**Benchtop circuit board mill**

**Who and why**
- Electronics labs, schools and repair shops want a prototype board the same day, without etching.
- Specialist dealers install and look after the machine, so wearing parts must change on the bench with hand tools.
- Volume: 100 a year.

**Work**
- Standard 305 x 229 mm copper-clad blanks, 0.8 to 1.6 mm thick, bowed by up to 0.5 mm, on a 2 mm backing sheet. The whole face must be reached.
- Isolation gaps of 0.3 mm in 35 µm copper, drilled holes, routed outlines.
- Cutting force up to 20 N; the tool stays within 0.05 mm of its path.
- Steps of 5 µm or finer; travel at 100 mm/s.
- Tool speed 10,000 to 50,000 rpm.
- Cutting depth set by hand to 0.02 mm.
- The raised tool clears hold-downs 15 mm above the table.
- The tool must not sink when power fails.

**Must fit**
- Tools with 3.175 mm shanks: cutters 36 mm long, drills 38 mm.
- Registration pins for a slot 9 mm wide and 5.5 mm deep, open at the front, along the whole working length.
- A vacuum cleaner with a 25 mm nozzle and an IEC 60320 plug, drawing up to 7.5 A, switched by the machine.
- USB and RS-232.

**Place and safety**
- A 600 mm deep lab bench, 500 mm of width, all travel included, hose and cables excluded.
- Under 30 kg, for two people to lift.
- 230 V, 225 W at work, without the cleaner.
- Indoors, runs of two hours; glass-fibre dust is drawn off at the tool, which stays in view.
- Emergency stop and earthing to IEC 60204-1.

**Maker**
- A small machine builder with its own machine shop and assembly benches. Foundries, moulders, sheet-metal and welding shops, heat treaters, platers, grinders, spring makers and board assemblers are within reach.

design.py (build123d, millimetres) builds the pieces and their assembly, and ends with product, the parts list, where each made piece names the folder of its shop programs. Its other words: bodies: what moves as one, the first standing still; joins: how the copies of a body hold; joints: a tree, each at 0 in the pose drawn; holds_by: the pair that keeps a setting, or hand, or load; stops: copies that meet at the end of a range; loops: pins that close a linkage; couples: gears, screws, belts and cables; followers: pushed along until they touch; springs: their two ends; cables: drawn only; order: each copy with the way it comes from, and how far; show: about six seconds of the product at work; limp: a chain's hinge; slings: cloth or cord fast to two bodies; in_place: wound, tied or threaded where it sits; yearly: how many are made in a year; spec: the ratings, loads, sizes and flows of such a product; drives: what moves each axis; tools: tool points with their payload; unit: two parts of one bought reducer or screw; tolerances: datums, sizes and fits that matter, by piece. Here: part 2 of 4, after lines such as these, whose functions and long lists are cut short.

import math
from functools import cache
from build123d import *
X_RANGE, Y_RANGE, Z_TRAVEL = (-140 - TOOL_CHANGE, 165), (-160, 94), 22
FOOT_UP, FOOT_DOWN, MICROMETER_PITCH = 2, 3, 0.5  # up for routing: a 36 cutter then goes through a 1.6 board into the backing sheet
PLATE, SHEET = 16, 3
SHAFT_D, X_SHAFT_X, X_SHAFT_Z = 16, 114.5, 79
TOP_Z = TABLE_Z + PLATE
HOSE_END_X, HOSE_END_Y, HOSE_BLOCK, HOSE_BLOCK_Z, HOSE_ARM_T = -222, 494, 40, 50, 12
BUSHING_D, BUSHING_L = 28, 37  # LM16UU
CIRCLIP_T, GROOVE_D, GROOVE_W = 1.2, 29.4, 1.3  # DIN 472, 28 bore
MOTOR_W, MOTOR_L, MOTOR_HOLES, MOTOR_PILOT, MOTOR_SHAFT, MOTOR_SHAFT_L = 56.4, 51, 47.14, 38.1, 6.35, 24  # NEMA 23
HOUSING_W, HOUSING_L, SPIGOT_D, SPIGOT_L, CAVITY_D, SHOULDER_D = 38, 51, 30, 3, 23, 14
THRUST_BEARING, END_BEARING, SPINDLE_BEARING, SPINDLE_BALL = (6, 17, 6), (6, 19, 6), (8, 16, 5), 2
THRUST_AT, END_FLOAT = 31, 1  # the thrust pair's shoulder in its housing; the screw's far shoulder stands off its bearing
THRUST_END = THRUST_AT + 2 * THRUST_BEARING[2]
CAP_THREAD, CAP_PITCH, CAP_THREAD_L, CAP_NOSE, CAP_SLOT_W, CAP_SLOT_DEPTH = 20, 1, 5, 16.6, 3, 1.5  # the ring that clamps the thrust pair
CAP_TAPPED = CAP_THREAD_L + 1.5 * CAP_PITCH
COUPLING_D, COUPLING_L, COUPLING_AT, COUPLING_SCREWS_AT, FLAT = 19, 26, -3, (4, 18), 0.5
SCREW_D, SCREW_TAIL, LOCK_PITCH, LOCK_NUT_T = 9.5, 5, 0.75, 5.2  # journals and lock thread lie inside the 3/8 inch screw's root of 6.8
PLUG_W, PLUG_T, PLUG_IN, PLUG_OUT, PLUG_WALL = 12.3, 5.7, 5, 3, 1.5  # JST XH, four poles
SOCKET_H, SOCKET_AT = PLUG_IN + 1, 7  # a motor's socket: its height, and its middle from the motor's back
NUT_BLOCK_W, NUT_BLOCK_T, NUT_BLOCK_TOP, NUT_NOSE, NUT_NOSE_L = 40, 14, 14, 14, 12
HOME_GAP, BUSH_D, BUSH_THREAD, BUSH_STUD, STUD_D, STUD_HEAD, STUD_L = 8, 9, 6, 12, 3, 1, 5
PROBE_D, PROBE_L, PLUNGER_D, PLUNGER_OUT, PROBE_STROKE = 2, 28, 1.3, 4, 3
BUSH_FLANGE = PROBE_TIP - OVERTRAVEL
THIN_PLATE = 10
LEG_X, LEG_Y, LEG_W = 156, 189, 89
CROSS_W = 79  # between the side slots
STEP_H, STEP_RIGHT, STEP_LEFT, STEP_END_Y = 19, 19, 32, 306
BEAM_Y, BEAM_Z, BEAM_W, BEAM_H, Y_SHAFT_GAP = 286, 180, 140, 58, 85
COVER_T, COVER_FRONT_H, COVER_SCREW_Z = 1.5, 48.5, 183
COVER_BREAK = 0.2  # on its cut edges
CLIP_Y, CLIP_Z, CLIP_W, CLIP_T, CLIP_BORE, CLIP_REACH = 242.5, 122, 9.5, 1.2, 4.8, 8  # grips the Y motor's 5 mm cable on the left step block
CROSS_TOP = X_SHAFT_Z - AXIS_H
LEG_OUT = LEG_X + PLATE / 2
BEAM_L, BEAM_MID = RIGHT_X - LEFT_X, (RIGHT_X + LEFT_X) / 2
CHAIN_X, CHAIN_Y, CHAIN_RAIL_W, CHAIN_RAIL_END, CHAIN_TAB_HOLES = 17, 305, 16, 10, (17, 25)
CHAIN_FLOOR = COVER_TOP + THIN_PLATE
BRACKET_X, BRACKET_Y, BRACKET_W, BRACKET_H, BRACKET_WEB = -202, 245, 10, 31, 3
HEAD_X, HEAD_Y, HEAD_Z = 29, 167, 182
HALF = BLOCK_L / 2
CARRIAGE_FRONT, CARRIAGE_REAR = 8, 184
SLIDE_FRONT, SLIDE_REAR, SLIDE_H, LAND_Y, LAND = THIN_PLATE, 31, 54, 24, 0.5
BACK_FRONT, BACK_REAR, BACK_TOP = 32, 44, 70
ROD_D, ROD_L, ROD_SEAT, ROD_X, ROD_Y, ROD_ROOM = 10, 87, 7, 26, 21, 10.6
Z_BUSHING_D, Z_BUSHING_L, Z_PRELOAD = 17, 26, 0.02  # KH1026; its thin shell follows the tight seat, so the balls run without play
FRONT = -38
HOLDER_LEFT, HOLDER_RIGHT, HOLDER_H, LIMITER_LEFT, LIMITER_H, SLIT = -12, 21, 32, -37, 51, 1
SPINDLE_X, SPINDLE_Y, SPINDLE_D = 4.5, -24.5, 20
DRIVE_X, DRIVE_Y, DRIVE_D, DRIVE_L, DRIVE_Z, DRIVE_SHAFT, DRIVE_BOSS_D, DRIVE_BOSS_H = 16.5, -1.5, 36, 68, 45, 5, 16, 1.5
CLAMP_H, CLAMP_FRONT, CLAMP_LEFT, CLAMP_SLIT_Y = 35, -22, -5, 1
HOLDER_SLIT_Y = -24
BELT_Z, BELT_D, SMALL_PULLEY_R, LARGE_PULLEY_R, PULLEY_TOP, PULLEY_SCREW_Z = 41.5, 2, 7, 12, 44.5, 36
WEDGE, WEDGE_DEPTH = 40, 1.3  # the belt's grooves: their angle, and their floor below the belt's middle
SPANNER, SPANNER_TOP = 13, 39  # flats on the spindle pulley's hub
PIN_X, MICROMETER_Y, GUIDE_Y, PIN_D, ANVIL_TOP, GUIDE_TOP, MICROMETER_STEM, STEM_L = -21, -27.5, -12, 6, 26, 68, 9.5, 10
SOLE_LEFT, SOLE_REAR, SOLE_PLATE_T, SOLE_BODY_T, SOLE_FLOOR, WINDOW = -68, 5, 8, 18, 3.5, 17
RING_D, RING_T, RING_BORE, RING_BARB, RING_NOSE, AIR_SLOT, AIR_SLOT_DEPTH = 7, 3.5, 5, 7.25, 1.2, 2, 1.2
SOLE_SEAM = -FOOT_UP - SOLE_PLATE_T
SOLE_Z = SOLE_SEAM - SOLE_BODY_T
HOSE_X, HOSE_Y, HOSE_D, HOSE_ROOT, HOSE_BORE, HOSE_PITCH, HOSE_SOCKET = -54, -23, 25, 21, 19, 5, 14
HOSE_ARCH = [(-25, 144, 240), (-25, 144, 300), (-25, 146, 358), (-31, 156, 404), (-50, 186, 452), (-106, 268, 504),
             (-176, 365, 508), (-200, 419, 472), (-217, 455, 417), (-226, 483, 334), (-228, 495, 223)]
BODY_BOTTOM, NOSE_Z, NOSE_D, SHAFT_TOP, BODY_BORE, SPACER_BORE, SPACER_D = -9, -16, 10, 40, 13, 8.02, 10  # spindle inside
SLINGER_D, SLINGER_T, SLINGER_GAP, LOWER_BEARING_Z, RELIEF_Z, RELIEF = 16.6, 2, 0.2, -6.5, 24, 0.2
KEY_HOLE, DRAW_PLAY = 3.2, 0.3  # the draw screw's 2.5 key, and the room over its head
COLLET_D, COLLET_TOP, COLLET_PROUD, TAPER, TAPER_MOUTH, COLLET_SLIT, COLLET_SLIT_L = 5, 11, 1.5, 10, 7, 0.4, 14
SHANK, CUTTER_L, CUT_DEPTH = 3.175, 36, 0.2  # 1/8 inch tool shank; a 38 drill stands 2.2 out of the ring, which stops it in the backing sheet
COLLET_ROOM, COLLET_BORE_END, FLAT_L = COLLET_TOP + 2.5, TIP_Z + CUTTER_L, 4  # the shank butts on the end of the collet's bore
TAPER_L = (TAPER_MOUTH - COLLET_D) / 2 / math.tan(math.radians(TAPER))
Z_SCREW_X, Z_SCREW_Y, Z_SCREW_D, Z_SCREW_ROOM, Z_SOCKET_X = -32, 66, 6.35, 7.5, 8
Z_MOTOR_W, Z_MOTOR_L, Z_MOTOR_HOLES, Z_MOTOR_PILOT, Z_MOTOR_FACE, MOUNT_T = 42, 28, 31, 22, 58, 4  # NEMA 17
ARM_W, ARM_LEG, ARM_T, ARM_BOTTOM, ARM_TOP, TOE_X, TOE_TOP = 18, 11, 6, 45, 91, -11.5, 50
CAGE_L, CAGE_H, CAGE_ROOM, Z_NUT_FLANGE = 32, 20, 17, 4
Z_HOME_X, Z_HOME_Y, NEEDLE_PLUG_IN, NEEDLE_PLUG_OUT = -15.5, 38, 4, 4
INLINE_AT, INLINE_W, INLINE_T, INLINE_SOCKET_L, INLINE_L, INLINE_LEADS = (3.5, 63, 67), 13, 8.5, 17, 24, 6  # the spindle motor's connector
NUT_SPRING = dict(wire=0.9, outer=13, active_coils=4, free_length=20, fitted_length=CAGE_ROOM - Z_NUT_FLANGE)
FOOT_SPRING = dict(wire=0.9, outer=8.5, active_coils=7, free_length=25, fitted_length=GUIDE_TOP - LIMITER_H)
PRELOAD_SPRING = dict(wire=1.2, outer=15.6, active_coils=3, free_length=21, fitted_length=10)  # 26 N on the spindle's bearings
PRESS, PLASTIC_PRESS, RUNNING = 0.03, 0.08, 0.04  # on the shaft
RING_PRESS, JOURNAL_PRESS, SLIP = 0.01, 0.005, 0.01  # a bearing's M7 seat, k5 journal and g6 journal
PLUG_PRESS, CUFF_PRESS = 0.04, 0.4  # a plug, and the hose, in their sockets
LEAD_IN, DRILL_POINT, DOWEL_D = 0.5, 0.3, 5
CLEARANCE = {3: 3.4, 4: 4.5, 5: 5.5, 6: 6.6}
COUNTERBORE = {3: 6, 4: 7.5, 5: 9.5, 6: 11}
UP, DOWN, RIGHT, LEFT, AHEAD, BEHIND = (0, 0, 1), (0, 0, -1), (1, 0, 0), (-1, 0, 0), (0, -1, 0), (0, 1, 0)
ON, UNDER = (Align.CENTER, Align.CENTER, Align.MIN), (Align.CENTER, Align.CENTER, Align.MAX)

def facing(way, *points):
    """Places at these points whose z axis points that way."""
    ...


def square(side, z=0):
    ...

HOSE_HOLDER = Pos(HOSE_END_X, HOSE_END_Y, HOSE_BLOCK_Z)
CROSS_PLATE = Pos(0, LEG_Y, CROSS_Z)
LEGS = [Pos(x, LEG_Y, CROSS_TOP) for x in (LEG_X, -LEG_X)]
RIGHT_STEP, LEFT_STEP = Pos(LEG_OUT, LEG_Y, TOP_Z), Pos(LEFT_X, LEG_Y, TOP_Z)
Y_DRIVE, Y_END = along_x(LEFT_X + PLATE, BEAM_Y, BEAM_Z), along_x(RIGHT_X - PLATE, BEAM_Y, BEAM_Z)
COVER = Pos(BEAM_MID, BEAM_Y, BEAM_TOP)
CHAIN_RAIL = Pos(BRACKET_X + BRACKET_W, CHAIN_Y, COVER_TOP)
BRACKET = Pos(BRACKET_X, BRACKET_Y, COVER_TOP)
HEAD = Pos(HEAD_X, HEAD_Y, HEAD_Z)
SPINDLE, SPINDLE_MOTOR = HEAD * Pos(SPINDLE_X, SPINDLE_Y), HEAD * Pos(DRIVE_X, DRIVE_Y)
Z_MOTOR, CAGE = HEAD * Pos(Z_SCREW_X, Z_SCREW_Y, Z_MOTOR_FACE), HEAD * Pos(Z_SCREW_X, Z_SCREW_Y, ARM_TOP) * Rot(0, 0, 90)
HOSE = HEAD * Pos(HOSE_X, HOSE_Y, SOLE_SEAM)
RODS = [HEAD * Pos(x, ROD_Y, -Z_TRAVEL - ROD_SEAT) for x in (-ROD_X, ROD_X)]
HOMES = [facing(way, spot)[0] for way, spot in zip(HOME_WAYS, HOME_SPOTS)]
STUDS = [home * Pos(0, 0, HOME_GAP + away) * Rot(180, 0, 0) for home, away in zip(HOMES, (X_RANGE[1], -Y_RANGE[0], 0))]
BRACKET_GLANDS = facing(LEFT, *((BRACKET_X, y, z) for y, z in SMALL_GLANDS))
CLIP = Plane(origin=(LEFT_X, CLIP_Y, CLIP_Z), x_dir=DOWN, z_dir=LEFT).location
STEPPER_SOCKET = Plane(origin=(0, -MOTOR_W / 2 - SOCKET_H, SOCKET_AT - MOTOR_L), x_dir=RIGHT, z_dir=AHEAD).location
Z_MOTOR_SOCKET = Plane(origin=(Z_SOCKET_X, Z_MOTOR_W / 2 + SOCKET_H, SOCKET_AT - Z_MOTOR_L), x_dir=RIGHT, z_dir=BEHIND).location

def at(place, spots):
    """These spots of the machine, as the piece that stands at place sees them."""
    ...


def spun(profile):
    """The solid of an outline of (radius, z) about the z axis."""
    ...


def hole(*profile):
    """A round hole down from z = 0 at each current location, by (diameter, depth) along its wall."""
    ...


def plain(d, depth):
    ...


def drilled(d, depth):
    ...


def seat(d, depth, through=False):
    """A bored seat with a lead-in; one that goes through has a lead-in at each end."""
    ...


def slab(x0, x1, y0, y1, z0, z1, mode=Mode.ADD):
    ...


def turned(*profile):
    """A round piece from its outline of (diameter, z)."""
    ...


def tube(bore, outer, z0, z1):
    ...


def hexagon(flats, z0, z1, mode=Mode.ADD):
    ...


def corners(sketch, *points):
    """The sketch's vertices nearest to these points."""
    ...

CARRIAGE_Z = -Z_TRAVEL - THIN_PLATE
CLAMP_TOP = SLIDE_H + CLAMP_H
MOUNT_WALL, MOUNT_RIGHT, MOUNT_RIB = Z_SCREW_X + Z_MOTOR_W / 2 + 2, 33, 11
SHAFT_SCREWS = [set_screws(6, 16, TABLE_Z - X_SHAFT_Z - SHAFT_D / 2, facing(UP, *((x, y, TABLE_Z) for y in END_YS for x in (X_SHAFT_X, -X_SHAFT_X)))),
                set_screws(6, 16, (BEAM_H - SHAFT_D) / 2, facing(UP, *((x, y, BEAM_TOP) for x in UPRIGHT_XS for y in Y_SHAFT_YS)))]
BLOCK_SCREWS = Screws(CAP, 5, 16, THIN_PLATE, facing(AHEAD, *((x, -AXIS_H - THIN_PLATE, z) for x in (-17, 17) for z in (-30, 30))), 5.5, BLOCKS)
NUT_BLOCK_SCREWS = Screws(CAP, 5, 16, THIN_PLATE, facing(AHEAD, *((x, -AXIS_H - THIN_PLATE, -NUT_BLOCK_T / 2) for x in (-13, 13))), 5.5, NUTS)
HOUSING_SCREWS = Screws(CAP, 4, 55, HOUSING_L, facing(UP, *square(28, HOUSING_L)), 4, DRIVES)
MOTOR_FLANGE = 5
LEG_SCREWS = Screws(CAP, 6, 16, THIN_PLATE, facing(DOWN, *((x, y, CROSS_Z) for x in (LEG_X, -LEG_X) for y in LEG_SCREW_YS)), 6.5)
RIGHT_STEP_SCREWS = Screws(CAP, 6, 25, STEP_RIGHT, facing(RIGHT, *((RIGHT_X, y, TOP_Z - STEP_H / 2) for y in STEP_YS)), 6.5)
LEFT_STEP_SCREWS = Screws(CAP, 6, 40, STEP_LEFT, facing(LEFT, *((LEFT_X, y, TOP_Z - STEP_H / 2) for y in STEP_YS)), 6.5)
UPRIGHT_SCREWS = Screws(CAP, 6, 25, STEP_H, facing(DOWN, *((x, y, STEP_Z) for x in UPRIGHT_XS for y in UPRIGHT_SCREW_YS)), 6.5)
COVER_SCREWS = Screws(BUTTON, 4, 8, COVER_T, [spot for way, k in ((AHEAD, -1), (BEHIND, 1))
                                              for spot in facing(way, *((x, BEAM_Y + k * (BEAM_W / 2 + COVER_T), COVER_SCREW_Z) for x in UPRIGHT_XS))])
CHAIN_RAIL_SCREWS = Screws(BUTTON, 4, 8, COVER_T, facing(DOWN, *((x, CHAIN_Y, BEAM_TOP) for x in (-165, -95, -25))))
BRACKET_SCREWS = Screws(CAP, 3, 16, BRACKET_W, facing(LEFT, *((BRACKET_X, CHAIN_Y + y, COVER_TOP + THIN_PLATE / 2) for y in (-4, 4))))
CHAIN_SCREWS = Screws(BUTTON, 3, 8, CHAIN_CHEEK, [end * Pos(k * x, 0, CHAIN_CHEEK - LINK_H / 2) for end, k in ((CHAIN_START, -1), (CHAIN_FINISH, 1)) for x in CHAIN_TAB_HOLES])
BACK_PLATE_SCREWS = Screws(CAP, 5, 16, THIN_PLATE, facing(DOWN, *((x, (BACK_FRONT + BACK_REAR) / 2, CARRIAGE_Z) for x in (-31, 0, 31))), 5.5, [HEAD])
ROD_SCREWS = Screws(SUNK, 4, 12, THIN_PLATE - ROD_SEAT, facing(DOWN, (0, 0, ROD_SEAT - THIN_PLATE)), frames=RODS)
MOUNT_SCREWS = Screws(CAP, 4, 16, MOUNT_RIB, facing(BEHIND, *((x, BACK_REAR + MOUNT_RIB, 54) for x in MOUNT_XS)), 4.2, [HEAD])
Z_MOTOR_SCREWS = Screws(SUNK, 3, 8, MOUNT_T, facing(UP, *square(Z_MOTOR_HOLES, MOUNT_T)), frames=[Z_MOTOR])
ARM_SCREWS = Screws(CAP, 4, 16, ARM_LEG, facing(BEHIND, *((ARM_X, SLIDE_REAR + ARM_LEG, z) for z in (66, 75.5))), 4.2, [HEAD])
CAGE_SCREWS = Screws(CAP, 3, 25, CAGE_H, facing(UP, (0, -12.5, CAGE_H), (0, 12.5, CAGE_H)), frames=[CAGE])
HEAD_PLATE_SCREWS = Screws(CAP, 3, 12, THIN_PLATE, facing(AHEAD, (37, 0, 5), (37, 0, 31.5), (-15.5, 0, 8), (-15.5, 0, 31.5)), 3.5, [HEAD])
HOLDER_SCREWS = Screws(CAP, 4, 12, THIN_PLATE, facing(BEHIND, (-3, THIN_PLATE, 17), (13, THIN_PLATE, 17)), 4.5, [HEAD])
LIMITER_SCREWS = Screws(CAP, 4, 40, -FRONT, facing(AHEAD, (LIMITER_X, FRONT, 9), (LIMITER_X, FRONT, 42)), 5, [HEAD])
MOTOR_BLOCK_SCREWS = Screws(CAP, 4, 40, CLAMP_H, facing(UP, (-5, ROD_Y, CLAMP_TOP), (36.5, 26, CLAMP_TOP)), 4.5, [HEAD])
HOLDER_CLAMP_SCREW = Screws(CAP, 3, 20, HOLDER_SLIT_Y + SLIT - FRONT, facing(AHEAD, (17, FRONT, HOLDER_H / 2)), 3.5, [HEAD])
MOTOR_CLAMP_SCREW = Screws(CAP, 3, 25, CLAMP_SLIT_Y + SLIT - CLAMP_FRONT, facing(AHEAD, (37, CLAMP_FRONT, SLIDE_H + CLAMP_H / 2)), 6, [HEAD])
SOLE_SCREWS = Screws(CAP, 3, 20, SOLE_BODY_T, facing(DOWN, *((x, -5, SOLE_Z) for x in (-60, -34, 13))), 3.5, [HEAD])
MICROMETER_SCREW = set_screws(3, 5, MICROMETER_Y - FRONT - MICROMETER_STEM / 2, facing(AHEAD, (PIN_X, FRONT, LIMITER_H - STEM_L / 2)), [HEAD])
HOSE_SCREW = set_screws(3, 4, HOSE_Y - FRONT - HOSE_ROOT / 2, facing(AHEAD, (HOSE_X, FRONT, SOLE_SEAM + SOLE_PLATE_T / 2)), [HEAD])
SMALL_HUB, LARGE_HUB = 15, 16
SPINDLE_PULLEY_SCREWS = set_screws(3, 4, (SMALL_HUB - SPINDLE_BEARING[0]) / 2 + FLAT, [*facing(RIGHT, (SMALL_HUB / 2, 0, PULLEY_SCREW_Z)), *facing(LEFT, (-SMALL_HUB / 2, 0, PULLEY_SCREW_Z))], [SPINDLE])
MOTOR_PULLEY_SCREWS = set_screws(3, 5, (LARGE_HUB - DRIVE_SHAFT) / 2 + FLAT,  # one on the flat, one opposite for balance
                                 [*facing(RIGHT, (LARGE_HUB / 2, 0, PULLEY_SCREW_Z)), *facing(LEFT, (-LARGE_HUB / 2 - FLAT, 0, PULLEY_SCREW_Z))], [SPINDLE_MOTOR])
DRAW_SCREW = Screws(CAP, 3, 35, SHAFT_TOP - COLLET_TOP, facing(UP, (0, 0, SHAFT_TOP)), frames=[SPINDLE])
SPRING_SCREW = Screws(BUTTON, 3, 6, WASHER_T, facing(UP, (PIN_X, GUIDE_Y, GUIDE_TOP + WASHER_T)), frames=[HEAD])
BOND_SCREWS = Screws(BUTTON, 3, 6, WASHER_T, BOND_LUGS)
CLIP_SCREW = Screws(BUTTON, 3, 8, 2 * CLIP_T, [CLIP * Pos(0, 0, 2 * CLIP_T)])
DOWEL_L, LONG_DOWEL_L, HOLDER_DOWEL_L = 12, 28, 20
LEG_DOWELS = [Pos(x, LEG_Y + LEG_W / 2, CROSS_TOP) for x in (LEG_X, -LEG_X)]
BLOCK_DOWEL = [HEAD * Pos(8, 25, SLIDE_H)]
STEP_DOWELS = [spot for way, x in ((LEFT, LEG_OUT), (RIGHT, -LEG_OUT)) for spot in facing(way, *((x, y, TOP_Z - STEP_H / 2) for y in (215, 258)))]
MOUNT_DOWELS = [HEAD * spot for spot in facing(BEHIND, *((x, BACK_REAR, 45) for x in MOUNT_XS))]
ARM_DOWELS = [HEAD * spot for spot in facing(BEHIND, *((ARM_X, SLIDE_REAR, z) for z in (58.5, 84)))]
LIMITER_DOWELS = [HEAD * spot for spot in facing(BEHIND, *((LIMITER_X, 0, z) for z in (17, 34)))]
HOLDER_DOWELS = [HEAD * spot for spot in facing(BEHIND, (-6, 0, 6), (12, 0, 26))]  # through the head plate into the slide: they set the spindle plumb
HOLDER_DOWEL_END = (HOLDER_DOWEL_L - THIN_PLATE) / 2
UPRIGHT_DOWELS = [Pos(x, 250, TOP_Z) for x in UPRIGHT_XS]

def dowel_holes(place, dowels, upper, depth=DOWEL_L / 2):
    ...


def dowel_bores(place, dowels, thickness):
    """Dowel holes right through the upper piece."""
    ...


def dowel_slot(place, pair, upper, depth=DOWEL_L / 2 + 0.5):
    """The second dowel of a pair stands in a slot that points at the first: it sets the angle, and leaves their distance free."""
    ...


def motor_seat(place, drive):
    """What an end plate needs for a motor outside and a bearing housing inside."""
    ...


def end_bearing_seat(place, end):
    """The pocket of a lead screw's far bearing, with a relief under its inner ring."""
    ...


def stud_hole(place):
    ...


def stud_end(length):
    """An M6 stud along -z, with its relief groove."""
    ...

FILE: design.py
def make_bearing_housing():
    with BuildPart() as housing:
        Box(HOUSING_W, HOUSING_W, HOUSING_L, align=ON)
        Cylinder((SPIGOT_D - RUNNING) / 2, SPIGOT_L, align=UNDER)
        with Locations((0, 0, HOUSING_L)):
            plain(CAP_THREAD, CAP_TAPPED)  # M20 x 1
            plain(CAP_THREAD - CAP_PITCH, HOUSING_L - THRUST_END)
            plain(SHOULDER_D, HOUSING_L)
        with Locations((0, 0, THRUST_END)):
            seat(THRUST_BEARING[1], THRUST_END - THRUST_AT)
        with Locations(*facing(DOWN, (0, 0, -SPIGOT_L))):
            plain(CAVITY_D, SPIGOT_L + THRUST_AT - 2)
        HOUSING_SCREWS.clear()
        with Locations(*facing(BEHIND, *((0, HOUSING_W / 2, z) for z in COUPLING_SCREWS_AT))):  # for the coupling's set screws
            plain(4.8, HOUSING_W / 2)
    return housing.part


def make_bearing_cap():
    """A slotted ring, M20 x 1. It screws down onto the thrust pair's outer rings, whatever their width, so that the lead screw has no end play."""
    start, tip = HOUSING_L - CAP_THREAD_L, 0.6 * CAP_PITCH
    with BuildPart() as cap:
        turned((SHOULDER_D, THRUST_END), (CAP_NOSE, THRUST_END), (CAP_NOSE, start), (CAP_THREAD - 2 * tip, start), (CAP_THREAD, start + tip),
               (CAP_THREAD, HOUSING_L - tip), (CAP_THREAD - 2 * tip, HOUSING_L), (SHOULDER_D, HOUSING_L))
        with Locations((0, 0, HOUSING_L)):
            Box(HOUSING_W, CAP_SLOT_W, CAP_SLOT_DEPTH, align=UNDER, mode=Mode.SUBTRACT)
    return cap.part


def make_contact_bush():
    """Insulates a home needle. Its knurled head is the axis's hard stop, so the needle never bottoms."""
    with BuildPart() as bush:
        turned((PROBE_D, -BUSH_STUD), *stud_end(BUSH_STUD)[1:], (BUSH_D, 0), (BUSH_D, BUSH_FLANGE), (PROBE_D, BUSH_FLANGE))
    return bush.part


def make_contact_stud():
    """The shank is knurled."""
    d = STUD_D + PRESS
    with BuildPart() as stud:
        turned((0, -STUD_L), (d - 0.6, -STUD_L), (d, 0.3 - STUD_L), (d, 0), (6, 0), (6, STUD_HEAD), (0, STUD_HEAD))
    return stud.part


# ================================================================== gantry
def make_cross_plate():
    with BuildPart() as plate:
        with BuildSketch():
            with Locations((0, LEG_W / 2)):
                Rectangle(2 * LEG_OUT, LEG_W)
            with Locations((0, LEG_W)):
                RectangleRounded(2 * LEG_X - PLATE, 2 * (LEG_W - CROSS_W), 5.5, mode=Mode.SUBTRACT)
        extrude(amount=THIN_PLATE)
        for screws in (LEG_SCREWS, BLOCK_SCREWS, NUT_BLOCK_SCREWS):
            screws.clear(CROSS_PLATE)
        dowel_holes(CROSS_PLATE, LEG_DOWELS, False)
        stud_hole(CROSS_PLATE)
    return plate.part


def make_leg():
    with BuildPart() as leg:
        slab(-PLATE / 2, PLATE / 2, 0, LEG_W, 0, TOP_Z - CROSS_TOP)
        LEG_SCREWS.tap(LEGS[0])
        RIGHT_STEP_SCREWS.tap(LEGS[0], PLATE)
        dowel_holes(LEGS[0], LEG_DOWELS, True)
        dowel_bores(LEGS[0], STEP_DOWELS[:1], PLATE)
        dowel_slot(LEGS[0], STEP_DOWELS[:2], True, PLATE)
    return leg.part


def step_block(place, width, screws):
    with BuildPart() as block:
        slab(0, width, 0, STEP_END_Y - LEG_Y, -STEP_H, 0)
        screws.clear(place)
        UPRIGHT_SCREWS.clear(place)
        CLIP_SCREW.tap(place)
        dowel_holes(place, STEP_DOWELS, False)
        with at(place, UPRIGHT_DOWELS):
            plain(DOWEL_D, STEP_H)
    return block.part


def make_right_step_block():
    return step_block(RIGHT_STEP, STEP_RIGHT, RIGHT_STEP_SCREWS)


def make_left_step_block():
    return step_block(LEFT_STEP, STEP_LEFT, LEFT_STEP_SCREWS)


def upright(place, z0):
    """An upright from z0 to z0 + PLATE, about the Y screw's axis."""
    w, h, foot, heel = BEAM_W / 2, BEAM_H / 2, TOP_Z - BEAM_Z, STEP_END_Y - BEAM_Y
    with BuildSketch(Plane.XY.offset(z0)) as outline:
        Polygon((-w, foot), (heel, foot), (heel, -h), (w, -h), (w, h), (-w, h), align=None)
        fillet(corners(outline, (heel, -h)), 4.5)
        chamfer(corners(outline, (w, h), (-w, h)), COVER_T)  # room for the cover's bends
    extrude(outline.sketch, PLATE)
    with Locations(*((x, 0, z0 + PLATE) for x in (-Y_SHAFT_GAP / 2, Y_SHAFT_GAP / 2))):
        seat(SHAFT_D, PLATE, through=True)
    SHAFT_SCREWS[1].tap(place, h)
    UPRIGHT_SCREWS.tap(place)
    COVER_SCREWS.tap(place)
    dowel_holes(place, UPRIGHT_DOWELS, True, LONG_DOWEL_L - STEP_H)


def make_right_upright():
    with BuildPart() as piece:
        upright(Y_END, 0)
        end_bearing_seat(Y_END, Y_END)
    return piece.part


def make_left_upright():
    with BuildPart() as piece:
        upright(Y_DRIVE, -PLATE)
        motor_seat(Y_DRIVE, Y_DRIVE)
        BOND_SCREWS.tap(Y_DRIVE)
    return piece.part


def make_beam_cover():
    """With its four screws out, and the rail's three from below, it slides off to the right."""
    w, front, rear = BEAM_W / 2, COVER_T - COVER_FRONT_H, -BEAM_H
    with BuildPart() as cover:
        with BuildSketch(Plane.YZ) as section:
            Polygon((-w - COVER_T, front), (-w, front), (-w, 0), (w, 0), (w, rear), (w + COVER_T, rear), (w + COVER_T, COVER_T), (-w - COVER_T, COVER_T), align=None)
            fillet(corners(section, (-w - COVER_T, COVER_T), (w + COVER_T, COVER_T)), 2 * COVER_T)
            fillet(corners(section, (-w, 0), (w, 0)), COVER_T)
        extrude(amount=BEAM_L / 2, both=True)
        cut_faces = cover.faces().filter_by(Axis.X) + cover.faces().filter_by(Axis.Z).sort_by(Axis.Z)[:2]
        chamfer(cut_faces.edges(), COVER_BREAK)
        COVER_SCREWS.clear(COVER)
        CHAIN_RAIL_SCREWS.clear(COVER)
    return cover.part


def make_chain_rail():
    with BuildPart() as rail:
        slab(0, CHAIN_RAIL_END - BRACKET_X - BRACKET_W, -CHAIN_RAIL_W / 2, CHAIN_RAIL_W / 2, 0, THIN_PLATE)
        CHAIN_RAIL_SCREWS.tap(CHAIN_RAIL, THIN_PLATE)
        CHAIN_SCREWS.tap(CHAIN_RAIL, THIN_PLATE)
        BRACKET_SCREWS.tap(CHAIN_RAIL)
    return rail.part


def make_gland_bracket():
    length, lid, pad = CHAIN_Y + CHAIN_RAIL_W / 2 - BRACKET_Y, BRACKET_H - 2.5, 24
    with BuildPart() as bracket:
        slab(0, BRACKET_W, 0, length, 0, BRACKET_H)
        with BuildSketch(Plane.YZ.offset(BRACKET_WEB)) as room:
            Polygon((0, 0), (pad, 0), (pad, THIN_PLATE), (length, THIN_PLATE), (length, lid), (0, lid), align=None)
        extrude(amount=BRACKET_W, mode=Mode.SUBTRACT)
        with at(BRACKET, BRACKET_GLANDS):
            plain(8.2, BRACKET_WEB)
        BRACKET_SCREWS.clear(BRACKET)
    return bracket.part


# ================================================================== carriage
def make_carriage_plate():
    with BuildPart() as plate:
        slab(-HALF, HALF, CARRIAGE_FRONT, CARRIAGE_REAR, CARRIAGE_Z, -Z_TRAVEL)
        for screws in (BLOCK_SCREWS, NUT_BLOCK_SCREWS, BACK_PLATE_SCREWS, ROD_SCREWS):
            screws.clear(HEAD)
        with at(HEAD, [rod * Pos(0, 0, ROD_SEAT) for rod in RODS]):
            seat(ROD_D, ROD_SEAT)
        stud_hole(HEAD)
    return plate.part


def make_back_plate():
    arm, toe, low, lip = Z_SCREW_X + ARM_W / 2 + 1.5, TOE_X + 3.5, ARM_BOTTOM - Z_TRAVEL - 4, TOE_TOP + HOME_GAP
    with BuildPart() as plate:
        with BuildSketch(Plane.XZ.offset(-BACK_REAR)) as outline:  # the nut arm runs in the notch
            Polygon((-HALF, -Z_TRAVEL), (HALF, -Z_TRAVEL), (HALF, BACK_TOP), (arm, BACK_TOP), (arm, lip), (toe, lip), (toe, low), (-HALF, low), align=None)
            fillet(corners(outline, (toe, lip), (toe, low)), 3)
        extrude(amount=BACK_REAR - BACK_FRONT)
        BACK_PLATE_SCREWS.tap(HEAD)
        MOUNT_SCREWS.tap(HEAD, BACK_REAR - BACK_FRONT)
        dowel_holes(HEAD, MOUNT_DOWELS[:1], False)
        dowel_slot(HEAD, MOUNT_DOWELS, False)
        with at(HEAD, HOMES[2:]):
            plain(BUSH_THREAD, BACK_TOP - lip)
    return plate.part


def make_z_motor_mount():
    """Hangs the Z motor over the beam cover and carries the chain's moving end."""
    left, rear, low, top = Z_SCREW_X - Z_MOTOR_W / 2, Z_SCREW_Y + Z_MOTOR_W / 2, Z_MOTOR_FACE - Z_MOTOR_L, Z_MOTOR_FACE + MOUNT_T
    rib, shelf = (MOUNT_WALL + 5, BACK_REAR + MOUNT_RIB), CHAIN_FLOOR - HEAD_Z
    with BuildPart() as mount:
        with BuildSketch(Plane.XY.offset(low)):
            Polygon((left, BACK_REAR), (MOUNT_RIGHT, BACK_REAR), (MOUNT_RIGHT, rib[1]), (MOUNT_RIGHT - 24, rear), (left, rear), align=None)
        extrude(amount=top - low)
        slab(left, MOUNT_WALL, BACK_REAR, rear, low, Z_MOTOR_FACE, Mode.SUBTRACT)
        with BuildSketch(Plane.XY.offset(shelf)) as room:
            with Locations(rib):
                Rectangle(40, 40, align=Align.MIN)
            fillet(corners(room, rib), 4.5)
        extrude(amount=top - shelf, mode=Mode.SUBTRACT)
        with at(HEAD, [Z_MOTOR * Pos(0, 0, MOUNT_T)]):
            plain(Z_MOTOR_PILOT, MOUNT_T)
        Z_MOTOR_SCREWS.clear(HEAD)
        MOUNT_SCREWS.clear(HEAD)
        dowel_bores(HEAD, MOUNT_DOWELS, MOUNT_RIB)
        CHAIN_SCREWS.tap(HEAD, shelf - low)
        BOND_SCREWS.tap(HEAD)
    return mount.part


# ================================================================== head
def make_slide():
    with BuildPart() as slide:
        slab(-HALF, HALF, SLIDE_FRONT, SLIDE_REAR, 0, SLIDE_H)
        slab(HALF, HALF + LAND, LAND_Y, SLIDE_REAR, 0, SLIDE_H)
        for x, bushings in ((-ROD_X, 2), (ROD_X, 1)):
            with Locations(*facing(DOWN, (x, ROD_Y, 0))):
                seat(Z_BUSHING_D - Z_PRELOAD, bushings * Z_BUSHING_L)
                plain(ROD_ROOM, SLIDE_H)
        with Locations((DRIVE_X, DRIVE_Y, BELT_Z - 5)):  # room for the spindle motor and its pulley
            Cylinder(DRIVE_D / 2 + 0.3, SLIDE_H, align=ON, mode=Mode.SUBTRACT)
        HEAD_PLATE_SCREWS.tap(HEAD)
        MOTOR_BLOCK_SCREWS.tap(HEAD)
        dowel_holes(HEAD, BLOCK_DOWEL, False)
        pair = [spot * Pos(0, 0, THIN_PLATE) for spot in HOLDER_DOWELS]
        dowel_holes(HEAD, pair[:1], True, HOLDER_DOWEL_END)
        dowel_slot(HEAD, pair, True, HOLDER_DOWEL_END + 0.5)
    return slide.part


def make_head_plate():
    with BuildPart() as plate:
        slab(LIMITER_LEFT, HALF, 0, THIN_PLATE, 0, SLIDE_H)
        with BuildSketch(Plane.XZ):
            with Locations((DRIVE_X, SLIDE_H)):
                RectangleRounded(DRIVE_D + 1, 2 * (SLIDE_H - HOLDER_H), 9)
        extrude(amount=-THIN_PLATE, mode=Mode.SUBTRACT)
        HEAD_PLATE_SCREWS.clear(HEAD)
        HOLDER_SCREWS.clear(HEAD)
        LIMITER_SCREWS.tap(HEAD, THIN_PLATE)
        for pair in (HOLDER_DOWELS, LIMITER_DOWELS):
            dowel_bores(HEAD, pair[:1], THIN_PLATE)
            dowel_slot(HEAD, pair, True, THIN_PLATE)
    return plate.part


def make_motor_block():
    notch = (CLAMP_LEFT, CLAMP_SLIT_Y)
    with BuildPart() as block:
        with BuildSketch(Plane.XY.offset(SLIDE_H)) as outline:
            Polygon((-HALF, CLAMP_SLIT_Y), notch, (CLAMP_LEFT, CLAMP_FRONT + 9), (CLAMP_LEFT + 7, CLAMP_FRONT), (HALF, CLAMP_FRONT), (HALF, SLIDE_REAR), (-HALF, SLIDE_REAR), align=None)
            fillet(corners(outline, notch), 6.5)
        extrude(amount=CLAMP_H)
        slab(HALF, HALF + LAND, LAND_Y, SLIDE_REAR, SLIDE_H, CLAMP_TOP)
        with Locations((DRIVE_X, DRIVE_Y, CLAMP_TOP)):
            seat(DRIVE_D, CLAMP_H)
        with Locations(*facing(DOWN, *((x, ROD_Y, SLIDE_H) for x in (-ROD_X, ROD_X)))):  # the rods' ends rise into these
            drilled(ROD_ROOM, ROD_L - ROD_SEAT - SLIDE_H + 1)
        MOTOR_BLOCK_SCREWS.clear(HEAD)
        MOTOR_CLAMP_SCREW.clear(HEAD)
        MOTOR_CLAMP_SCREW.tap(HEAD)
        ARM_SCREWS.tap(HEAD)
        BOND_SCREWS.tap(HEAD)
        dowel_holes(HEAD, BLOCK_DOWEL, True)
        dowel_holes(HEAD, ARM_DOWELS[:1], False)
        dowel_slot(HEAD, ARM_DOWELS, False)
        slab(DRIVE_X, HALF, CLAMP_SLIT_Y, CLAMP_SLIT_Y + SLIT, SLIDE_H, CLAMP_TOP, Mode.SUBTRACT)
    return block.part


def make_spindle_holder():
    with BuildPart() as holder:
        slab(HOLDER_LEFT, HOLDER_RIGHT, FRONT, 0, 0, HOLDER_H)
        with Locations((SPINDLE_X, SPINDLE_Y, HOLDER_H)):
            seat(SPINDLE_D, HOLDER_H, through=True)
        HOLDER_SCREWS.tap(HEAD)
        dowel_holes(HEAD, HOLDER_DOWELS, False, HOLDER_DOWEL_END)
        HOLDER_CLAMP_SCREW.clear(HEAD)
        HOLDER_CLAMP_SCREW.tap(HEAD)
        slab(SPINDLE_X, HOLDER_RIGHT, HOLDER_SLIT_Y, HOLDER_SLIT_Y + SLIT, 0, HOLDER_H, Mode.SUBTRACT)
    return holder.part


def make_limiter_block():
    with BuildPart() as block:
        slab(LIMITER_LEFT, HOLDER_LEFT - 0.2, FRONT, 0, 0, LIMITER_H)
        with Locations((PIN_X, MICROMETER_Y, LIMITER_H), (PIN_X, GUIDE_Y, LIMITER_H)):
            plain(PIN_D, LIMITER_H)
        with Locations((PIN_X, MICROMETER_Y, LIMITER_H)):  # the standard 9.5 stem of a small micrometer head
            seat(MICROMETER_STEM, STEM_L + 0.5)
        LIMITER_SCREWS.clear(HEAD)
        dowel_holes(HEAD, LIMITER_DOWELS, False)
        MICROMETER_SCREW.tap(HEAD, MICROMETER_Y - FRONT)
    return block.part

def make_nut_arm():
    """Reaches from the head back to the Z screw, which enters its fork from behind; its toe meets the home needle."""
    leg, under, end = SLIDE_REAR + ARM_LEG, ARM_TOP - ARM_T, Z_SCREW_Y + ARM_W / 2
    with BuildPart() as arm:
        with BuildSketch(Plane.YZ.offset(Z_SCREW_X - ARM_W / 2)) as side:
            Polygon((SLIDE_REAR, ARM_BOTTOM), (leg, ARM_BOTTOM), (leg, under), (end, under), (end, ARM_TOP), (SLIDE_REAR, ARM_TOP), align=None)
            fillet(corners(side, (leg, under)), 4.5)
        extrude(amount=ARM_W)
        slab(Z_SCREW_X, TOE_X, SLIDE_REAR, leg, ARM_BOTTOM, TOE_TOP)
        slab(Z_SCREW_X - CAGE_L / 2, Z_SCREW_X + CAGE_L / 2, end - ARM_W, end, under, ARM_TOP)
        slab(Z_SCREW_X - Z_SCREW_ROOM / 2, Z_SCREW_X + Z_SCREW_ROOM / 2, Z_SCREW_Y - Z_SCREW_ROOM / 2, end, under, ARM_TOP, Mode.SUBTRACT)
        with at(HEAD, STUDS[2:]):
            plain(STUD_D, TOE_TOP - ARM_BOTTOM)
        ARM_SCREWS.clear(HEAD)
        dowel_holes(HEAD, ARM_DOWELS, True)
        CAGE_SCREWS.tap(HEAD, ARM_T)
    return arm.part


def make_nut_cage():
    """The Z nut lifts the head by the cage's roof; the oval room keeps it from turning. The nut centres the cage before its screws are tightened."""
    with BuildPart() as cage:
        with BuildSketch():
            SlotOverall(CAGE_L, ARM_W, rotation=90)
        extrude(amount=CAGE_H)
        with BuildSketch():
            SlotOverall(17, 14, rotation=90)
        extrude(amount=CAGE_ROOM, mode=Mode.SUBTRACT)
        with Locations((0, 0, CAGE_H)):
            plain(Z_SCREW_ROOM, CAGE_H)
        CAGE_SCREWS.clear()
    return cage.part


def make_foot_plate():
    with BuildPart() as plate:
        slab(SOLE_LEFT, HOLDER_RIGHT, FRONT, SOLE_REAR, SOLE_SEAM, -FOOT_UP)
        with Locations((SPINDLE_X, SPINDLE_Y, -FOOT_UP)):
            plain(SPINDLE_D + 0.5, SOLE_PLATE_T)
        with Locations((HOSE_X, HOSE_Y, -FOOT_UP)):
            seat(HOSE_ROOT, SOLE_PLATE_T)
        with Locations((PIN_X, MICROMETER_Y, -FOOT_UP), (PIN_X, GUIDE_Y, -FOOT_UP)):
            plain(PIN_D, SOLE_PLATE_T)
        SOLE_SCREWS.tap(HEAD, SOLE_PLATE_T)
        HOSE_SCREW.tap(HEAD, HOSE_Y - FRONT)
    return plate.part


def make_foot_body():
    with BuildPart() as body:
        slab(SOLE_LEFT, HOLDER_RIGHT, FRONT, SOLE_REAR, SOLE_Z, SOLE_SEAM)
        with BuildSketch(Plane.XY.offset(SOLE_SEAM)):
            with Locations((SPINDLE_X, FRONT)):  # the chamber round the cutter
                SlotCenterToCenter(2 * (SPINDLE_Y - FRONT + 2), WINDOW, rotation=90)
            with Locations(((HOSE_X + SPINDLE_X) / 2, HOSE_Y)):  # the air passage to the hose
                SlotCenterToCenter(SPINDLE_X - HOSE_X, 15)
        extrude(amount=SOLE_FLOOR - SOLE_BODY_T, mode=Mode.SUBTRACT)
        with BuildSketch(Plane.XY.offset(SOLE_SEAM)):
            with Locations((SPINDLE_X, FRONT)):
                RectangleRounded(WINDOW, 14, 3.5)
        extrude(amount=-SOLE_BODY_T, mode=Mode.SUBTRACT)
        with Locations((SPINDLE_X, SPINDLE_Y, SOLE_Z + SOLE_FLOOR)):
            plain(RING_D, SOLE_FLOOR)
        with Locations((SPINDLE_X, SPINDLE_Y, SOLE_SEAM)):  # room for the spindle's body when the foot is right up
            plain(SPINDLE_D + 2, 1.5)
        SOLE_SCREWS.clear(HEAD)
    return body.part


def make_wear_ring():
    """A barb keeps it in the foot; the slot lets air sweep past the cutter while the ring lies on the board."""
    d, top = RING_D + PLASTIC_PRESS, SOLE_FLOOR + RING_NOSE
    with BuildPart() as ring:
        turned((RING_BORE, -RING_T), (9, -RING_T), (10, 0.5 - RING_T), (10, 0), (d, 0), (d, SOLE_FLOOR), (RING_BARB, SOLE_FLOOR), (RING_BARB, SOLE_FLOOR + 0.3),
               (RING_D - 0.5, top), (RING_BORE, top))
        with Locations((0, 0, -RING_T)):
            Box(12, AIR_SLOT, AIR_SLOT_DEPTH, align=ON, mode=Mode.SUBTRACT)
    return ring.part


def foot_pin(top):
    """Tight in the foot plate, sliding in the limiter block."""
    tight, free = PIN_D + PRESS, PIN_D - RUNNING
    turned((0, SOLE_SEAM), (tight, SOLE_SEAM), (tight, -FOOT_UP - 0.5), (free, -FOOT_UP), (free, top - 0.4), (free - 0.8, top), (0, top))


def make_anvil_pin():
    with BuildPart() as pin:
        foot_pin(ANVIL_TOP)
    return pin.part


def make_guide_pin():
    with BuildPart() as pin:
        foot_pin(GUIDE_TOP)
        SPRING_SCREW.tap(HEAD * Pos(PIN_X, GUIDE_Y))
    return pin.part


def coil(spring):
    return tube(spring["outer"] - 2 * spring["wire"], spring["outer"], 0, spring["fitted_length"])


def make_foot_spring():
    return coil(FOOT_SPRING)


def make_nut_spring():
    return coil(NUT_SPRING)


def make_preload_spring():
    return coil(PRELOAD_SPRING)


# ================================================================== spindle
JOURNAL, SEAT_D, SEAT_L = SPINDLE_BEARING
UPPER_BEARING_Z = HOLDER_H - SEAT_L
SPRING_SEAT_Z = UPPER_BEARING_Z - PRELOAD_SPRING["fitted_length"]
PULLEY_BORE_END = SHAFT_TOP + DRAW_PLAY
LID_Z = PULLEY_BORE_END + DRAW_SCREW.size


def make_spindle_body():
    """The lower bearing is pressed against its shoulder and takes the tool's thrust. The upper one slides on a spring; round it the wall stands clear of the clamp."""
    low, high, tight, free = BODY_BOTTOM, HOLDER_H, SEAT_D - RING_PRESS, SEAT_D + SLIP
    mouth, neck, shoulder = SLINGER_D + 2 * SLINGER_GAP, SPINDLE_D - RELIEF, LOWER_BEARING_Z + SEAT_L
    with BuildPart() as body:
        turned((mouth, low), (SPINDLE_D - 0.8, low), (SPINDLE_D, low + 0.4), (SPINDLE_D, RELIEF_Z - 0.5), (neck, RELIEF_Z), (neck, high - 0.3), (neck - 0.6, high), (SEAT_D + 0.6, high),
               (free, high - 0.3), (free, SPRING_SEAT_Z), (BODY_BORE, SPRING_SEAT_Z), (BODY_BORE, shoulder), (tight, shoulder), (tight, LOWER_BEARING_Z + 0.3),
               (SEAT_D + 0.6, LOWER_BEARING_Z), (mouth, LOWER_BEARING_Z))
    return body.part


def make_bearing_spacer():
    """Holds the inner rings apart; its reamed bore centres it on the journal."""
    return tube(SPACER_BORE, SPACER_D, LOWER_BEARING_Z + SEAT_L, UPPER_BEARING_Z)


def make_spindle_shaft():
    """Its flange runs in the body's mouth: it covers the lower bearing and flings the dust off."""
    tight, free, flange = JOURNAL + JOURNAL_PRESS, JOURNAL - SLIP, BODY_BOTTOM + SLINGER_T
    with BuildPart() as shaft:
        turned((TAPER_MOUTH, NOSE_Z), (NOSE_D, NOSE_Z), (NOSE_D, BODY_BOTTOM - 0.5), (NOSE_D + 1, BODY_BOTTOM), (SLINGER_D, BODY_BOTTOM), (SLINGER_D, flange),
               (SPACER_D + 1, flange), (SPACER_D, LOWER_BEARING_Z), (tight, LOWER_BEARING_Z), (tight, HOLDER_H), (free, HOLDER_H + 0.5), (free, SHAFT_TOP - 0.4),
               (JOURNAL - 0.8, SHAFT_TOP), (CLEARANCE[3], SHAFT_TOP), (CLEARANCE[3], COLLET_ROOM + 0.5), (COLLET_D, COLLET_ROOM), (COLLET_D, NOSE_Z + TAPER_L))
        with Locations((JOURNAL / 2, 0, PULLEY_SCREW_Z), (-JOURNAL / 2, 0, PULLEY_SCREW_Z)):  # flats for the pulley's set screws
            Box(2 * FLAT, JOURNAL, FLAT_L, mode=Mode.SUBTRACT)
    return shaft.part


def make_collet():
    """Its ground body is a close slip fit in the shaft, and keeps the taper in line."""
    face, body = NOSE_Z - COLLET_PROUD, COLLET_D - SLIP
    slope = 2 * math.tan(math.radians(TAPER))
    with BuildPart() as collet:
        turned((SHANK, face), (TAPER_MOUTH + slope * COLLET_PROUD, face), (body, NOSE_Z + (TAPER_MOUTH - body) / slope), (body, COLLET_TOP - 0.3), (body - 0.6, COLLET_TOP),
               (3, COLLET_TOP), (3, COLLET_BORE_END), (SHANK, COLLET_BORE_END))
        with Locations(Pos(0, 0, face), Pos(0, 0, face) * Rot(0, 0, 90)):
            Box(10, COLLET_SLIT, COLLET_SLIT_L, align=ON, mode=Mode.SUBTRACT)
    return collet.part


def wedge_width(out):
    """The width of a belt's groove, this far outside the belt's middle."""
    half = math.radians(WEDGE / 2)
    return BELT_D / math.cos(half) + 2 * out * math.tan(half)


def belt_groove(radius):
    with BuildSketch(Plane.XZ) as groove:
        Polygon(*((radius + out, BELT_Z + side * wedge_width(out) / 2) for out, side in ((-WEDGE_DEPTH, -1), (1, -1), (1, 1), (-WEDGE_DEPTH, 1))), align=None)
    revolve(groove.sketch, Axis.Z, mode=Mode.SUBTRACT)


def make_spindle_pulley():
    """A spanner on the hub holds against the hex key.

    The lid keeps the draw screw captive, so that unscrewing it pushes the collet out of its taper."""
    hub = HOLDER_H + 1
    with BuildPart() as pulley:
        turned((JOURNAL, HOLDER_H), (SPACER_D, HOLDER_H), (SPACER_D, hub), (SMALL_HUB, hub), (SMALL_HUB, PULLEY_TOP), (KEY_HOLE, PULLEY_TOP), (KEY_HOLE, LID_Z),
               (COUNTERBORE[3], LID_Z), (COUNTERBORE[3], PULLEY_BORE_END), (JOURNAL, PULLEY_BORE_END))
        belt_groove(SMALL_PULLEY_R)
        with Locations((0, SPANNER, hub), (0, -SPANNER, hub)):
            Box(SMALL_HUB, SPANNER, SPANNER_TOP - hub, align=ON, mode=Mode.SUBTRACT)
        SPINDLE_PULLEY_SCREWS.tap(SPINDLE, SMALL_HUB / 2)
    return pulley.part


def make_motor_pulley():
    rim, low, web = 2 * LARGE_PULLEY_R + 1, HOLDER_H + 0.5, 2 * BELT_Z - PULLEY_TOP + 0.5
    with BuildPart() as pulley:
        turned((DRIVE_SHAFT, low), (LARGE_HUB, low), (LARGE_HUB, web), (rim, web), (rim, PULLEY_TOP - 0.5), (DRIVE_SHAFT, PULLEY_TOP - 0.5))
        belt_groove(LARGE_PULLEY_R)
        MOTOR_PULLEY_SCREWS.tap(SPINDLE_MOTOR, LARGE_HUB / 2)
    return pulley.part


# ================================================================== bought pieces, to their catalogue sizes
def bearing_rings(size):
    bore, outer, width = size
    split = bore + 0.32 * (outer - bore)
    return tube(bore, split, 0, width), tube(split + 0.6, outer, 0, width)


def spindle_bearing_rings():
    """The balls run in the outer ring's groove; their row is drawn as one with the inner ring"""
    inner, outer = bearing_rings(SPINDLE_BEARING)
    row, pitch = Pos(0, 0, SEAT_L / 2), (JOURNAL + SEAT_D) / 4
    return inner + row * Torus(pitch, SPINDLE_BALL / 2), outer - row * Torus(pitch, (SPINDLE_BALL + RUNNING) / 2)


def make_ball_bushing():
    with BuildPart() as bushing:
        turned((SHAFT_D + RUNNING, 0), (BUSHING_D - 1, 0), (BUSHING_D, 0.5), (BUSHING_D, BUSHING_L - 0.5), (BUSHING_D - 1, BUSHING_L), (SHAFT_D + RUNNING, BUSHING_L))
    return bushing.part


def make_circlip():
    with BuildPart() as clip:
        with BuildSketch():
            Circle(GROOVE_D / 2)
            Circle(GROOVE_D / 2 - 2.9, mode=Mode.SUBTRACT)
            with Locations((0, GROOVE_D / 2)):
                Rectangle(7, 10, mode=Mode.SUBTRACT)
        extrude(amount=CIRCLIP_T)
    return clip.part


def plug_outline(over):
    """A motor plug's section, with the rib that keys it."""
    with BuildSketch() as outline:
        Rectangle(PLUG_W + over, PLUG_T + over)
        with Locations((0, PLUG_T / 2)):
            Rectangle(3 + over, 1.4 + over)
    return outline.sketch


def motor_socket(mouth):
    with Locations(mouth):
        Box(PLUG_W + 2 * PLUG_WALL, PLUG_T + 2 * PLUG_WALL, SOCKET_H, align=UNDER)
    extrude(mouth * plug_outline(0), -PLUG_IN, mode=Mode.SUBTRACT)


def make_motor_plug():
    with BuildPart() as plug:
        extrude(Pos(0, 0, -PLUG_IN) * plug_outline(PLUG_PRESS), PLUG_IN + PLUG_OUT)
    return plug.part


def make_needle_plug():
    with BuildPart() as plug:
        turned((0, -NEEDLE_PLUG_OUT), (3.5, -NEEDLE_PLUG_OUT), (3.5, NEEDLE_PLUG_IN), (PROBE_D, NEEDLE_PLUG_IN), (PROBE_D, 0), (0, 0))
    return plug.part


def inline_nose(mode):
    """The part of the spindle's plug that lies in its socket; one bevelled edge keys it."""
    with BuildSketch(Plane.XY.offset(INLINE_SOCKET_L)) as outline:
        Rectangle(INLINE_W - 2, INLINE_T - 2)
        chamfer(corners(outline, (INLINE_W, INLINE_T)), 1.5)
    extrude(outline.sketch, -7, mode=mode)


def make_spindle_socket():
    with BuildPart() as socket:
        Box(INLINE_W, INLINE_T, INLINE_SOCKET_L, align=ON)
        inline_nose(Mode.SUBTRACT)
    return socket.part


def make_spindle_plug():
    with BuildPart() as plug:
        slab(-INLINE_W / 2, INLINE_W / 2, -INLINE_T / 2, INLINE_T / 2, INLINE_SOCKET_L, INLINE_L)
        slab(-2, 2, INLINE_T / 2, INLINE_T / 2 + 1.5, INLINE_SOCKET_L - 5, INLINE_L - 1)  # latch
        inline_nose(Mode.ADD)
    return plug.part


def make_cable_clip():
    outer = CLIP_BORE / 2 + CLIP_T
    with BuildPart() as clip:
        slab(-4, CLIP_REACH, -CLIP_W / 2, CLIP_W / 2, 0, 2 * CLIP_T)
        with Locations(*facing(BEHIND, (CLIP_REACH, 0, outer))):
            Cylinder(outer, CLIP_W)
            Cylinder(CLIP_BORE / 2, CLIP_W, mode=Mode.SUBTRACT)
        CLIP_SCREW.clear(CLIP)
    return clip.part


def make_stepper_case():
    with BuildPart() as case:
        with BuildSketch():
            RectangleRounded(MOTOR_W, MOTOR_W, 4)
        extrude(amount=-MOTOR_L)
        with BuildSketch(Plane.XY.offset(-MOTOR_FLANGE)):
            with GridLocations(MOTOR_W, MOTOR_W, 2, 2):
                RectangleRounded(20, 20, 5)
        extrude(amount=-MOTOR_L, mode=Mode.SUBTRACT)
        Cylinder(MOTOR_PILOT / 2, 1.6, align=ON)
        motor_socket(STEPPER_SOCKET)
        with Locations(*square(MOTOR_HOLES)):
            plain(5.3, MOTOR_FLANGE)
        with Locations((0, 0, 1.6)):
            hole((MOTOR_SHAFT + 0.06, 0), (MOTOR_SHAFT + 0.06, 12), (34, 12), (34, 42), (MOTOR_SHAFT + 0.06, 42), (MOTOR_SHAFT + 0.06, 50))
    return case.part


def make_stepper_rotor():
    with BuildPart() as rotor:
        turned((0, -48), (MOTOR_SHAFT, -48), (MOTOR_SHAFT, -40.3), (33.6, -40.3), (33.6, -10.5), (MOTOR_SHAFT, -10.5), (MOTOR_SHAFT, MOTOR_SHAFT_L), (0, MOTOR_SHAFT_L))
        slab(-4, 4, MOTOR_SHAFT / 2 - FLAT, 4, MOTOR_SHAFT_L - 15, MOTOR_SHAFT_L, Mode.SUBTRACT)
    return rotor.part


def make_coupling():
    end, middle = COUPLING_AT + COUPLING_L, COUPLING_AT + COUPLING_L / 2
    with BuildPart() as coupling:
        turned((MOTOR_SHAFT, COUPLING_AT), (COUPLING_D, COUPLING_AT), (COUPLING_D, end), (SCREW_TAIL, end), (SCREW_TAIL, middle), (MOTOR_SHAFT, middle))
        for k in (-1, 0, 1):  # the beams' slits
            with Locations(Pos(0, 0, middle + 1 + 2.5 * k) * Rot(0, 0, 120 * k) * Pos(6, 0)):
                Box(COUPLING_D, 2 * COUPLING_D, 0.6, mode=Mode.SUBTRACT)
        with Locations(*facing(BEHIND, *((0, COUPLING_D / 2, z) for z in COUPLING_SCREWS_AT))):
            plain(4, COUPLING_D / 2)
    return coupling.part


def lead_screw(span):
    """A rolled screw, sold with its nut and its ends machined; the thread is drawn plain. The far end slides in its bearing as the frame warms."""
    far, end, start, shoulder = END_BEARING[0], span + END_BEARING[2], COUPLING_AT + COUPLING_L / 2 + 1, COUPLING_AT + COUPLING_L + 0.5
    with BuildPart() as screw:
        turned((0, start), (SCREW_TAIL, start), (SCREW_TAIL, shoulder), (THRUST_BEARING[0], shoulder), (THRUST_BEARING[0], THRUST_END), (SCREW_D, THRUST_END),
               (SCREW_D, span - END_FLOAT), (far - SLIP, span - END_FLOAT), (far - SLIP, end - 0.5), (far - 1, end), (0, end))
        slab(-4, 4, SCREW_TAIL / 2 - FLAT, 4, start, shoulder - 1, Mode.SUBTRACT)
    return screw.part


def make_lead_nut():
    """Threaded nose, shell, and three sprung segments that take up the backlash."""
    bore = SCREW_D + 0.1
    with BuildPart() as nut:
        turned((bore, -NUT_NOSE_L), (NUT_NOSE, -NUT_NOSE_L), (NUT_NOSE, 0), (19, 0), (22, 3), (22, 22), (19, 22), (19, 8), (14, 8), (14, 22), (bore, 22))
        with Locations((0, 0, 15)):
            with PolarLocations(5, 3):
                Box(6, 1.5, 14, mode=Mode.SUBTRACT)
    return nut.part


def make_nut(d, flats, height):
    with BuildPart() as nut:
        hexagon(flats, 0, height)
        with Locations((0, 0, height)):
            plain(d, height)
        add(spun([(0, 0), (0.49 * flats, 0), (0.6 * flats, 0.08 * flats), (0.6 * flats, height - 0.08 * flats), (0.49 * flats, height), (0, height)]), mode=Mode.INTERSECT)
    return nut.part


def make_z_motor_case():
    with BuildPart() as case:
        Box(Z_MOTOR_W, Z_MOTOR_W, Z_MOTOR_L, align=UNDER)
        chamfer(case.edges().filter_by(Axis.Z), 4)
        Cylinder(Z_MOTOR_PILOT / 2, 2, align=ON)
        motor_socket(Z_MOTOR_SOCKET)
        with Locations((0, 0, 2)):
            hole((8.06, 0), (8.06, 8), (26, 8), (26, 22), (8.06, 22), (8.06, 28))
        with Locations(*square(Z_MOTOR_HOLES)):
            plain(3, 5.5)
    return case.part


def make_z_lead_screw():
    """The Z motor's rotor; its shaft runs on as the screw, whose thread is drawn plain."""
    top = ARM_TOP + CAGE_H - Z_MOTOR_FACE
    with BuildPart() as screw:
        turned((0, -25.5), (8, -25.5), (8, -19.9), (25.6, -19.9), (25.6, -6.1), (8, -6.1), (8, 2), (Z_SCREW_D, 2), (Z_SCREW_D, top - 0.5), (Z_SCREW_D - 1, top), (0, top))
    return screw.part


def make_z_lead_nut():
    with BuildPart() as nut:
        with BuildSketch():
            SlotOverall(16.8, 13.8, rotation=90)
        extrude(amount=-Z_NUT_FLANGE)
        Cylinder(5.25, 13, align=UNDER)
        plain(Z_SCREW_D + 0.1, 13)
    return nut.part


def make_spindle_motor_case():
    top, face, bore = DRIVE_Z + DRIVE_L, DRIVE_Z + DRIVE_BOSS_H, DRIVE_SHAFT + 0.06
    with BuildPart() as case:
        turned((bore, DRIVE_Z), (DRIVE_BOSS_D, DRIVE_Z), (DRIVE_BOSS_D, face), (DRIVE_D - 1, face), (DRIVE_D, face + 0.5),
               (DRIVE_D, top - 4.6), (DRIVE_D - 1, top - 4.3), (DRIVE_D, top - 4), (DRIVE_D, top - 1),
               (DRIVE_D - 2, top), (0, top), (0, top - 3), (bore, top - 3), (bore, top - 10), (17, top - 10), (17, DRIVE_Z + 8), (bore, DRIVE_Z + 8))
    return case.part


def make_spindle_motor_rotor():
    top, low = DRIVE_Z + DRIVE_L, HOLDER_H + 1
    with BuildPart() as rotor:
        turned((0, low), (DRIVE_SHAFT, low), (DRIVE_SHAFT, DRIVE_Z + 8.1), (16, DRIVE_Z + 8.1), (16, top - 10.1), (DRIVE_SHAFT, top - 10.1), (DRIVE_SHAFT, top - 4), (0, top - 4))
        slab(DRIVE_SHAFT / 2 - FLAT, 4, -4, 4, low, PULLEY_SCREW_Z + 3, Mode.SUBTRACT)
    return rotor.part


BELT_SPAN = math.hypot(DRIVE_X - SPINDLE_X, DRIVE_Y - SPINDLE_Y)
BELT = SPINDLE * Pos(0, 0, BELT_Z) * Rot(0, 0, math.degrees(math.atan2(DRIVE_Y - SPINDLE_Y, DRIVE_X - SPINDLE_X)))


def make_belt():
    r, big = SMALL_PULLEY_R, LARGE_PULLEY_R
    sin = (big - r) / BELT_SPAN
    cos = math.sqrt(1 - sin * sin)
    a, b = (-r * sin, r * cos), (BELT_SPAN - big * sin, big * cos)
    with BuildPart() as belt:
        with BuildLine() as path:
            Line(a, b)
            ThreePointArc(b, (BELT_SPAN + big, 0), (b[0], -b[1]))
            Line((b[0], -b[1]), (a[0], -a[1]))
            ThreePointArc((a[0], -a[1]), (-r, 0), a)
        with BuildSketch(Plane(origin=path.line @ 0, z_dir=path.line % 0)):
            Circle(BELT_D / 2)
        sweep()
    return belt.part


def make_cutter():
    with BuildPart() as cutter:
        turned((0, 0), (0.2, 0), (SHANK, 2.6), (SHANK, CUTTER_L), (0, CUTTER_L))
        slab(0.05, 2, -2, 2, 0, 6, Mode.SUBTRACT)  # the single lip
    return cutter.part


def make_micrometer_sleeve():
    with BuildPart() as sleeve:
        turned((5.06, -STEM_L), (MICROMETER_STEM, -STEM_L), (MICROMETER_STEM, 0), (10.6, 0), (10.6, 29), (5, 29), (5, 18), (5.06, 18))
        with Locations(*(Rot(0, 0, -50) * Pos(5.3, 0, 12 + k) for k in range(6))):  # millimetre ticks
            Box(0.3, 2.5, 0.2, mode=Mode.SUBTRACT)
    return sleeve.part


def make_micrometer_thimble():
    tip = ANVIL_TOP - LIMITER_H
    with BuildPart() as thimble:
        turned((0, tip), (5, tip), (5, 33), (10.7, 33), (10.7, 18), (11.3, 18), (11.8, 21), (11.8, 33.5), (13, 34), (13, 49), (12, 50), (7, 50), (6, 51.5), (0, 51.5))
        with Locations((0, 0, 41.5)):  # knurl
            with PolarLocations(6.6, 30):
                Box(0.6, 0.5, 15, mode=Mode.SUBTRACT)
        with Locations((0, 0, 20.5)):  # ticks of 0.01
            with PolarLocations(6, 50):
                Box(0.6, 0.2, 3, mode=Mode.SUBTRACT)
    return thimble.part


def make_hose():
    """Corrugated hose with a plain cuff at each end, arching from the foot to the block at the rear."""
    start, end = HOSE.position, (HOSE_HOLDER * Pos(0, 0, HOSE_BLOCK - HOSE_SOCKET)).position
    cuffs = SOLE_PLATE_T + 1, HOSE_SOCKET + 1
    ends = Vector(0, 0, cuffs[0]), end - start + Vector(0, 0, cuffs[1])
    path = Edge.make_spline([ends[0], *(Vector(p) - start for p in HOSE_ARCH), ends[1]], tangents=[Vector(UP), Vector(DOWN)])
    ribs, across = round(path.length / HOSE_PITCH), (end - start).cross(Vector(UP)).normalized()

    def ring(centre, way, d):
        return Wire.make_circle(d / 2, Plane(origin=centre, x_dir=across - way * across.dot(way), z_dir=way))

    def skin(stations, cuff_d):
        rings = [ring(path @ u, path % u, d) for u, d in stations]
        return Solid.make_loft([ring(Vector(), Vector(UP), cuff_d), *rings, ring(end - start, Vector(DOWN), cuff_d)], ruled=True)

    corrugation = [((k + f) / ribs, d) for k in range(ribs) for f, d in ((0, HOSE_ROOT), (0.25, HOSE_D), (0.75, HOSE_D))] + [(1, HOSE_ROOT)]
    with BuildPart() as hose:
        add(skin(corrugation, HOSE_ROOT + CUFF_PRESS), clean=False)
        add(skin([(k / 80, HOSE_BORE) for k in range(81)], HOSE_BORE), clean=False, mode=Mode.SUBTRACT)
    return hose.part
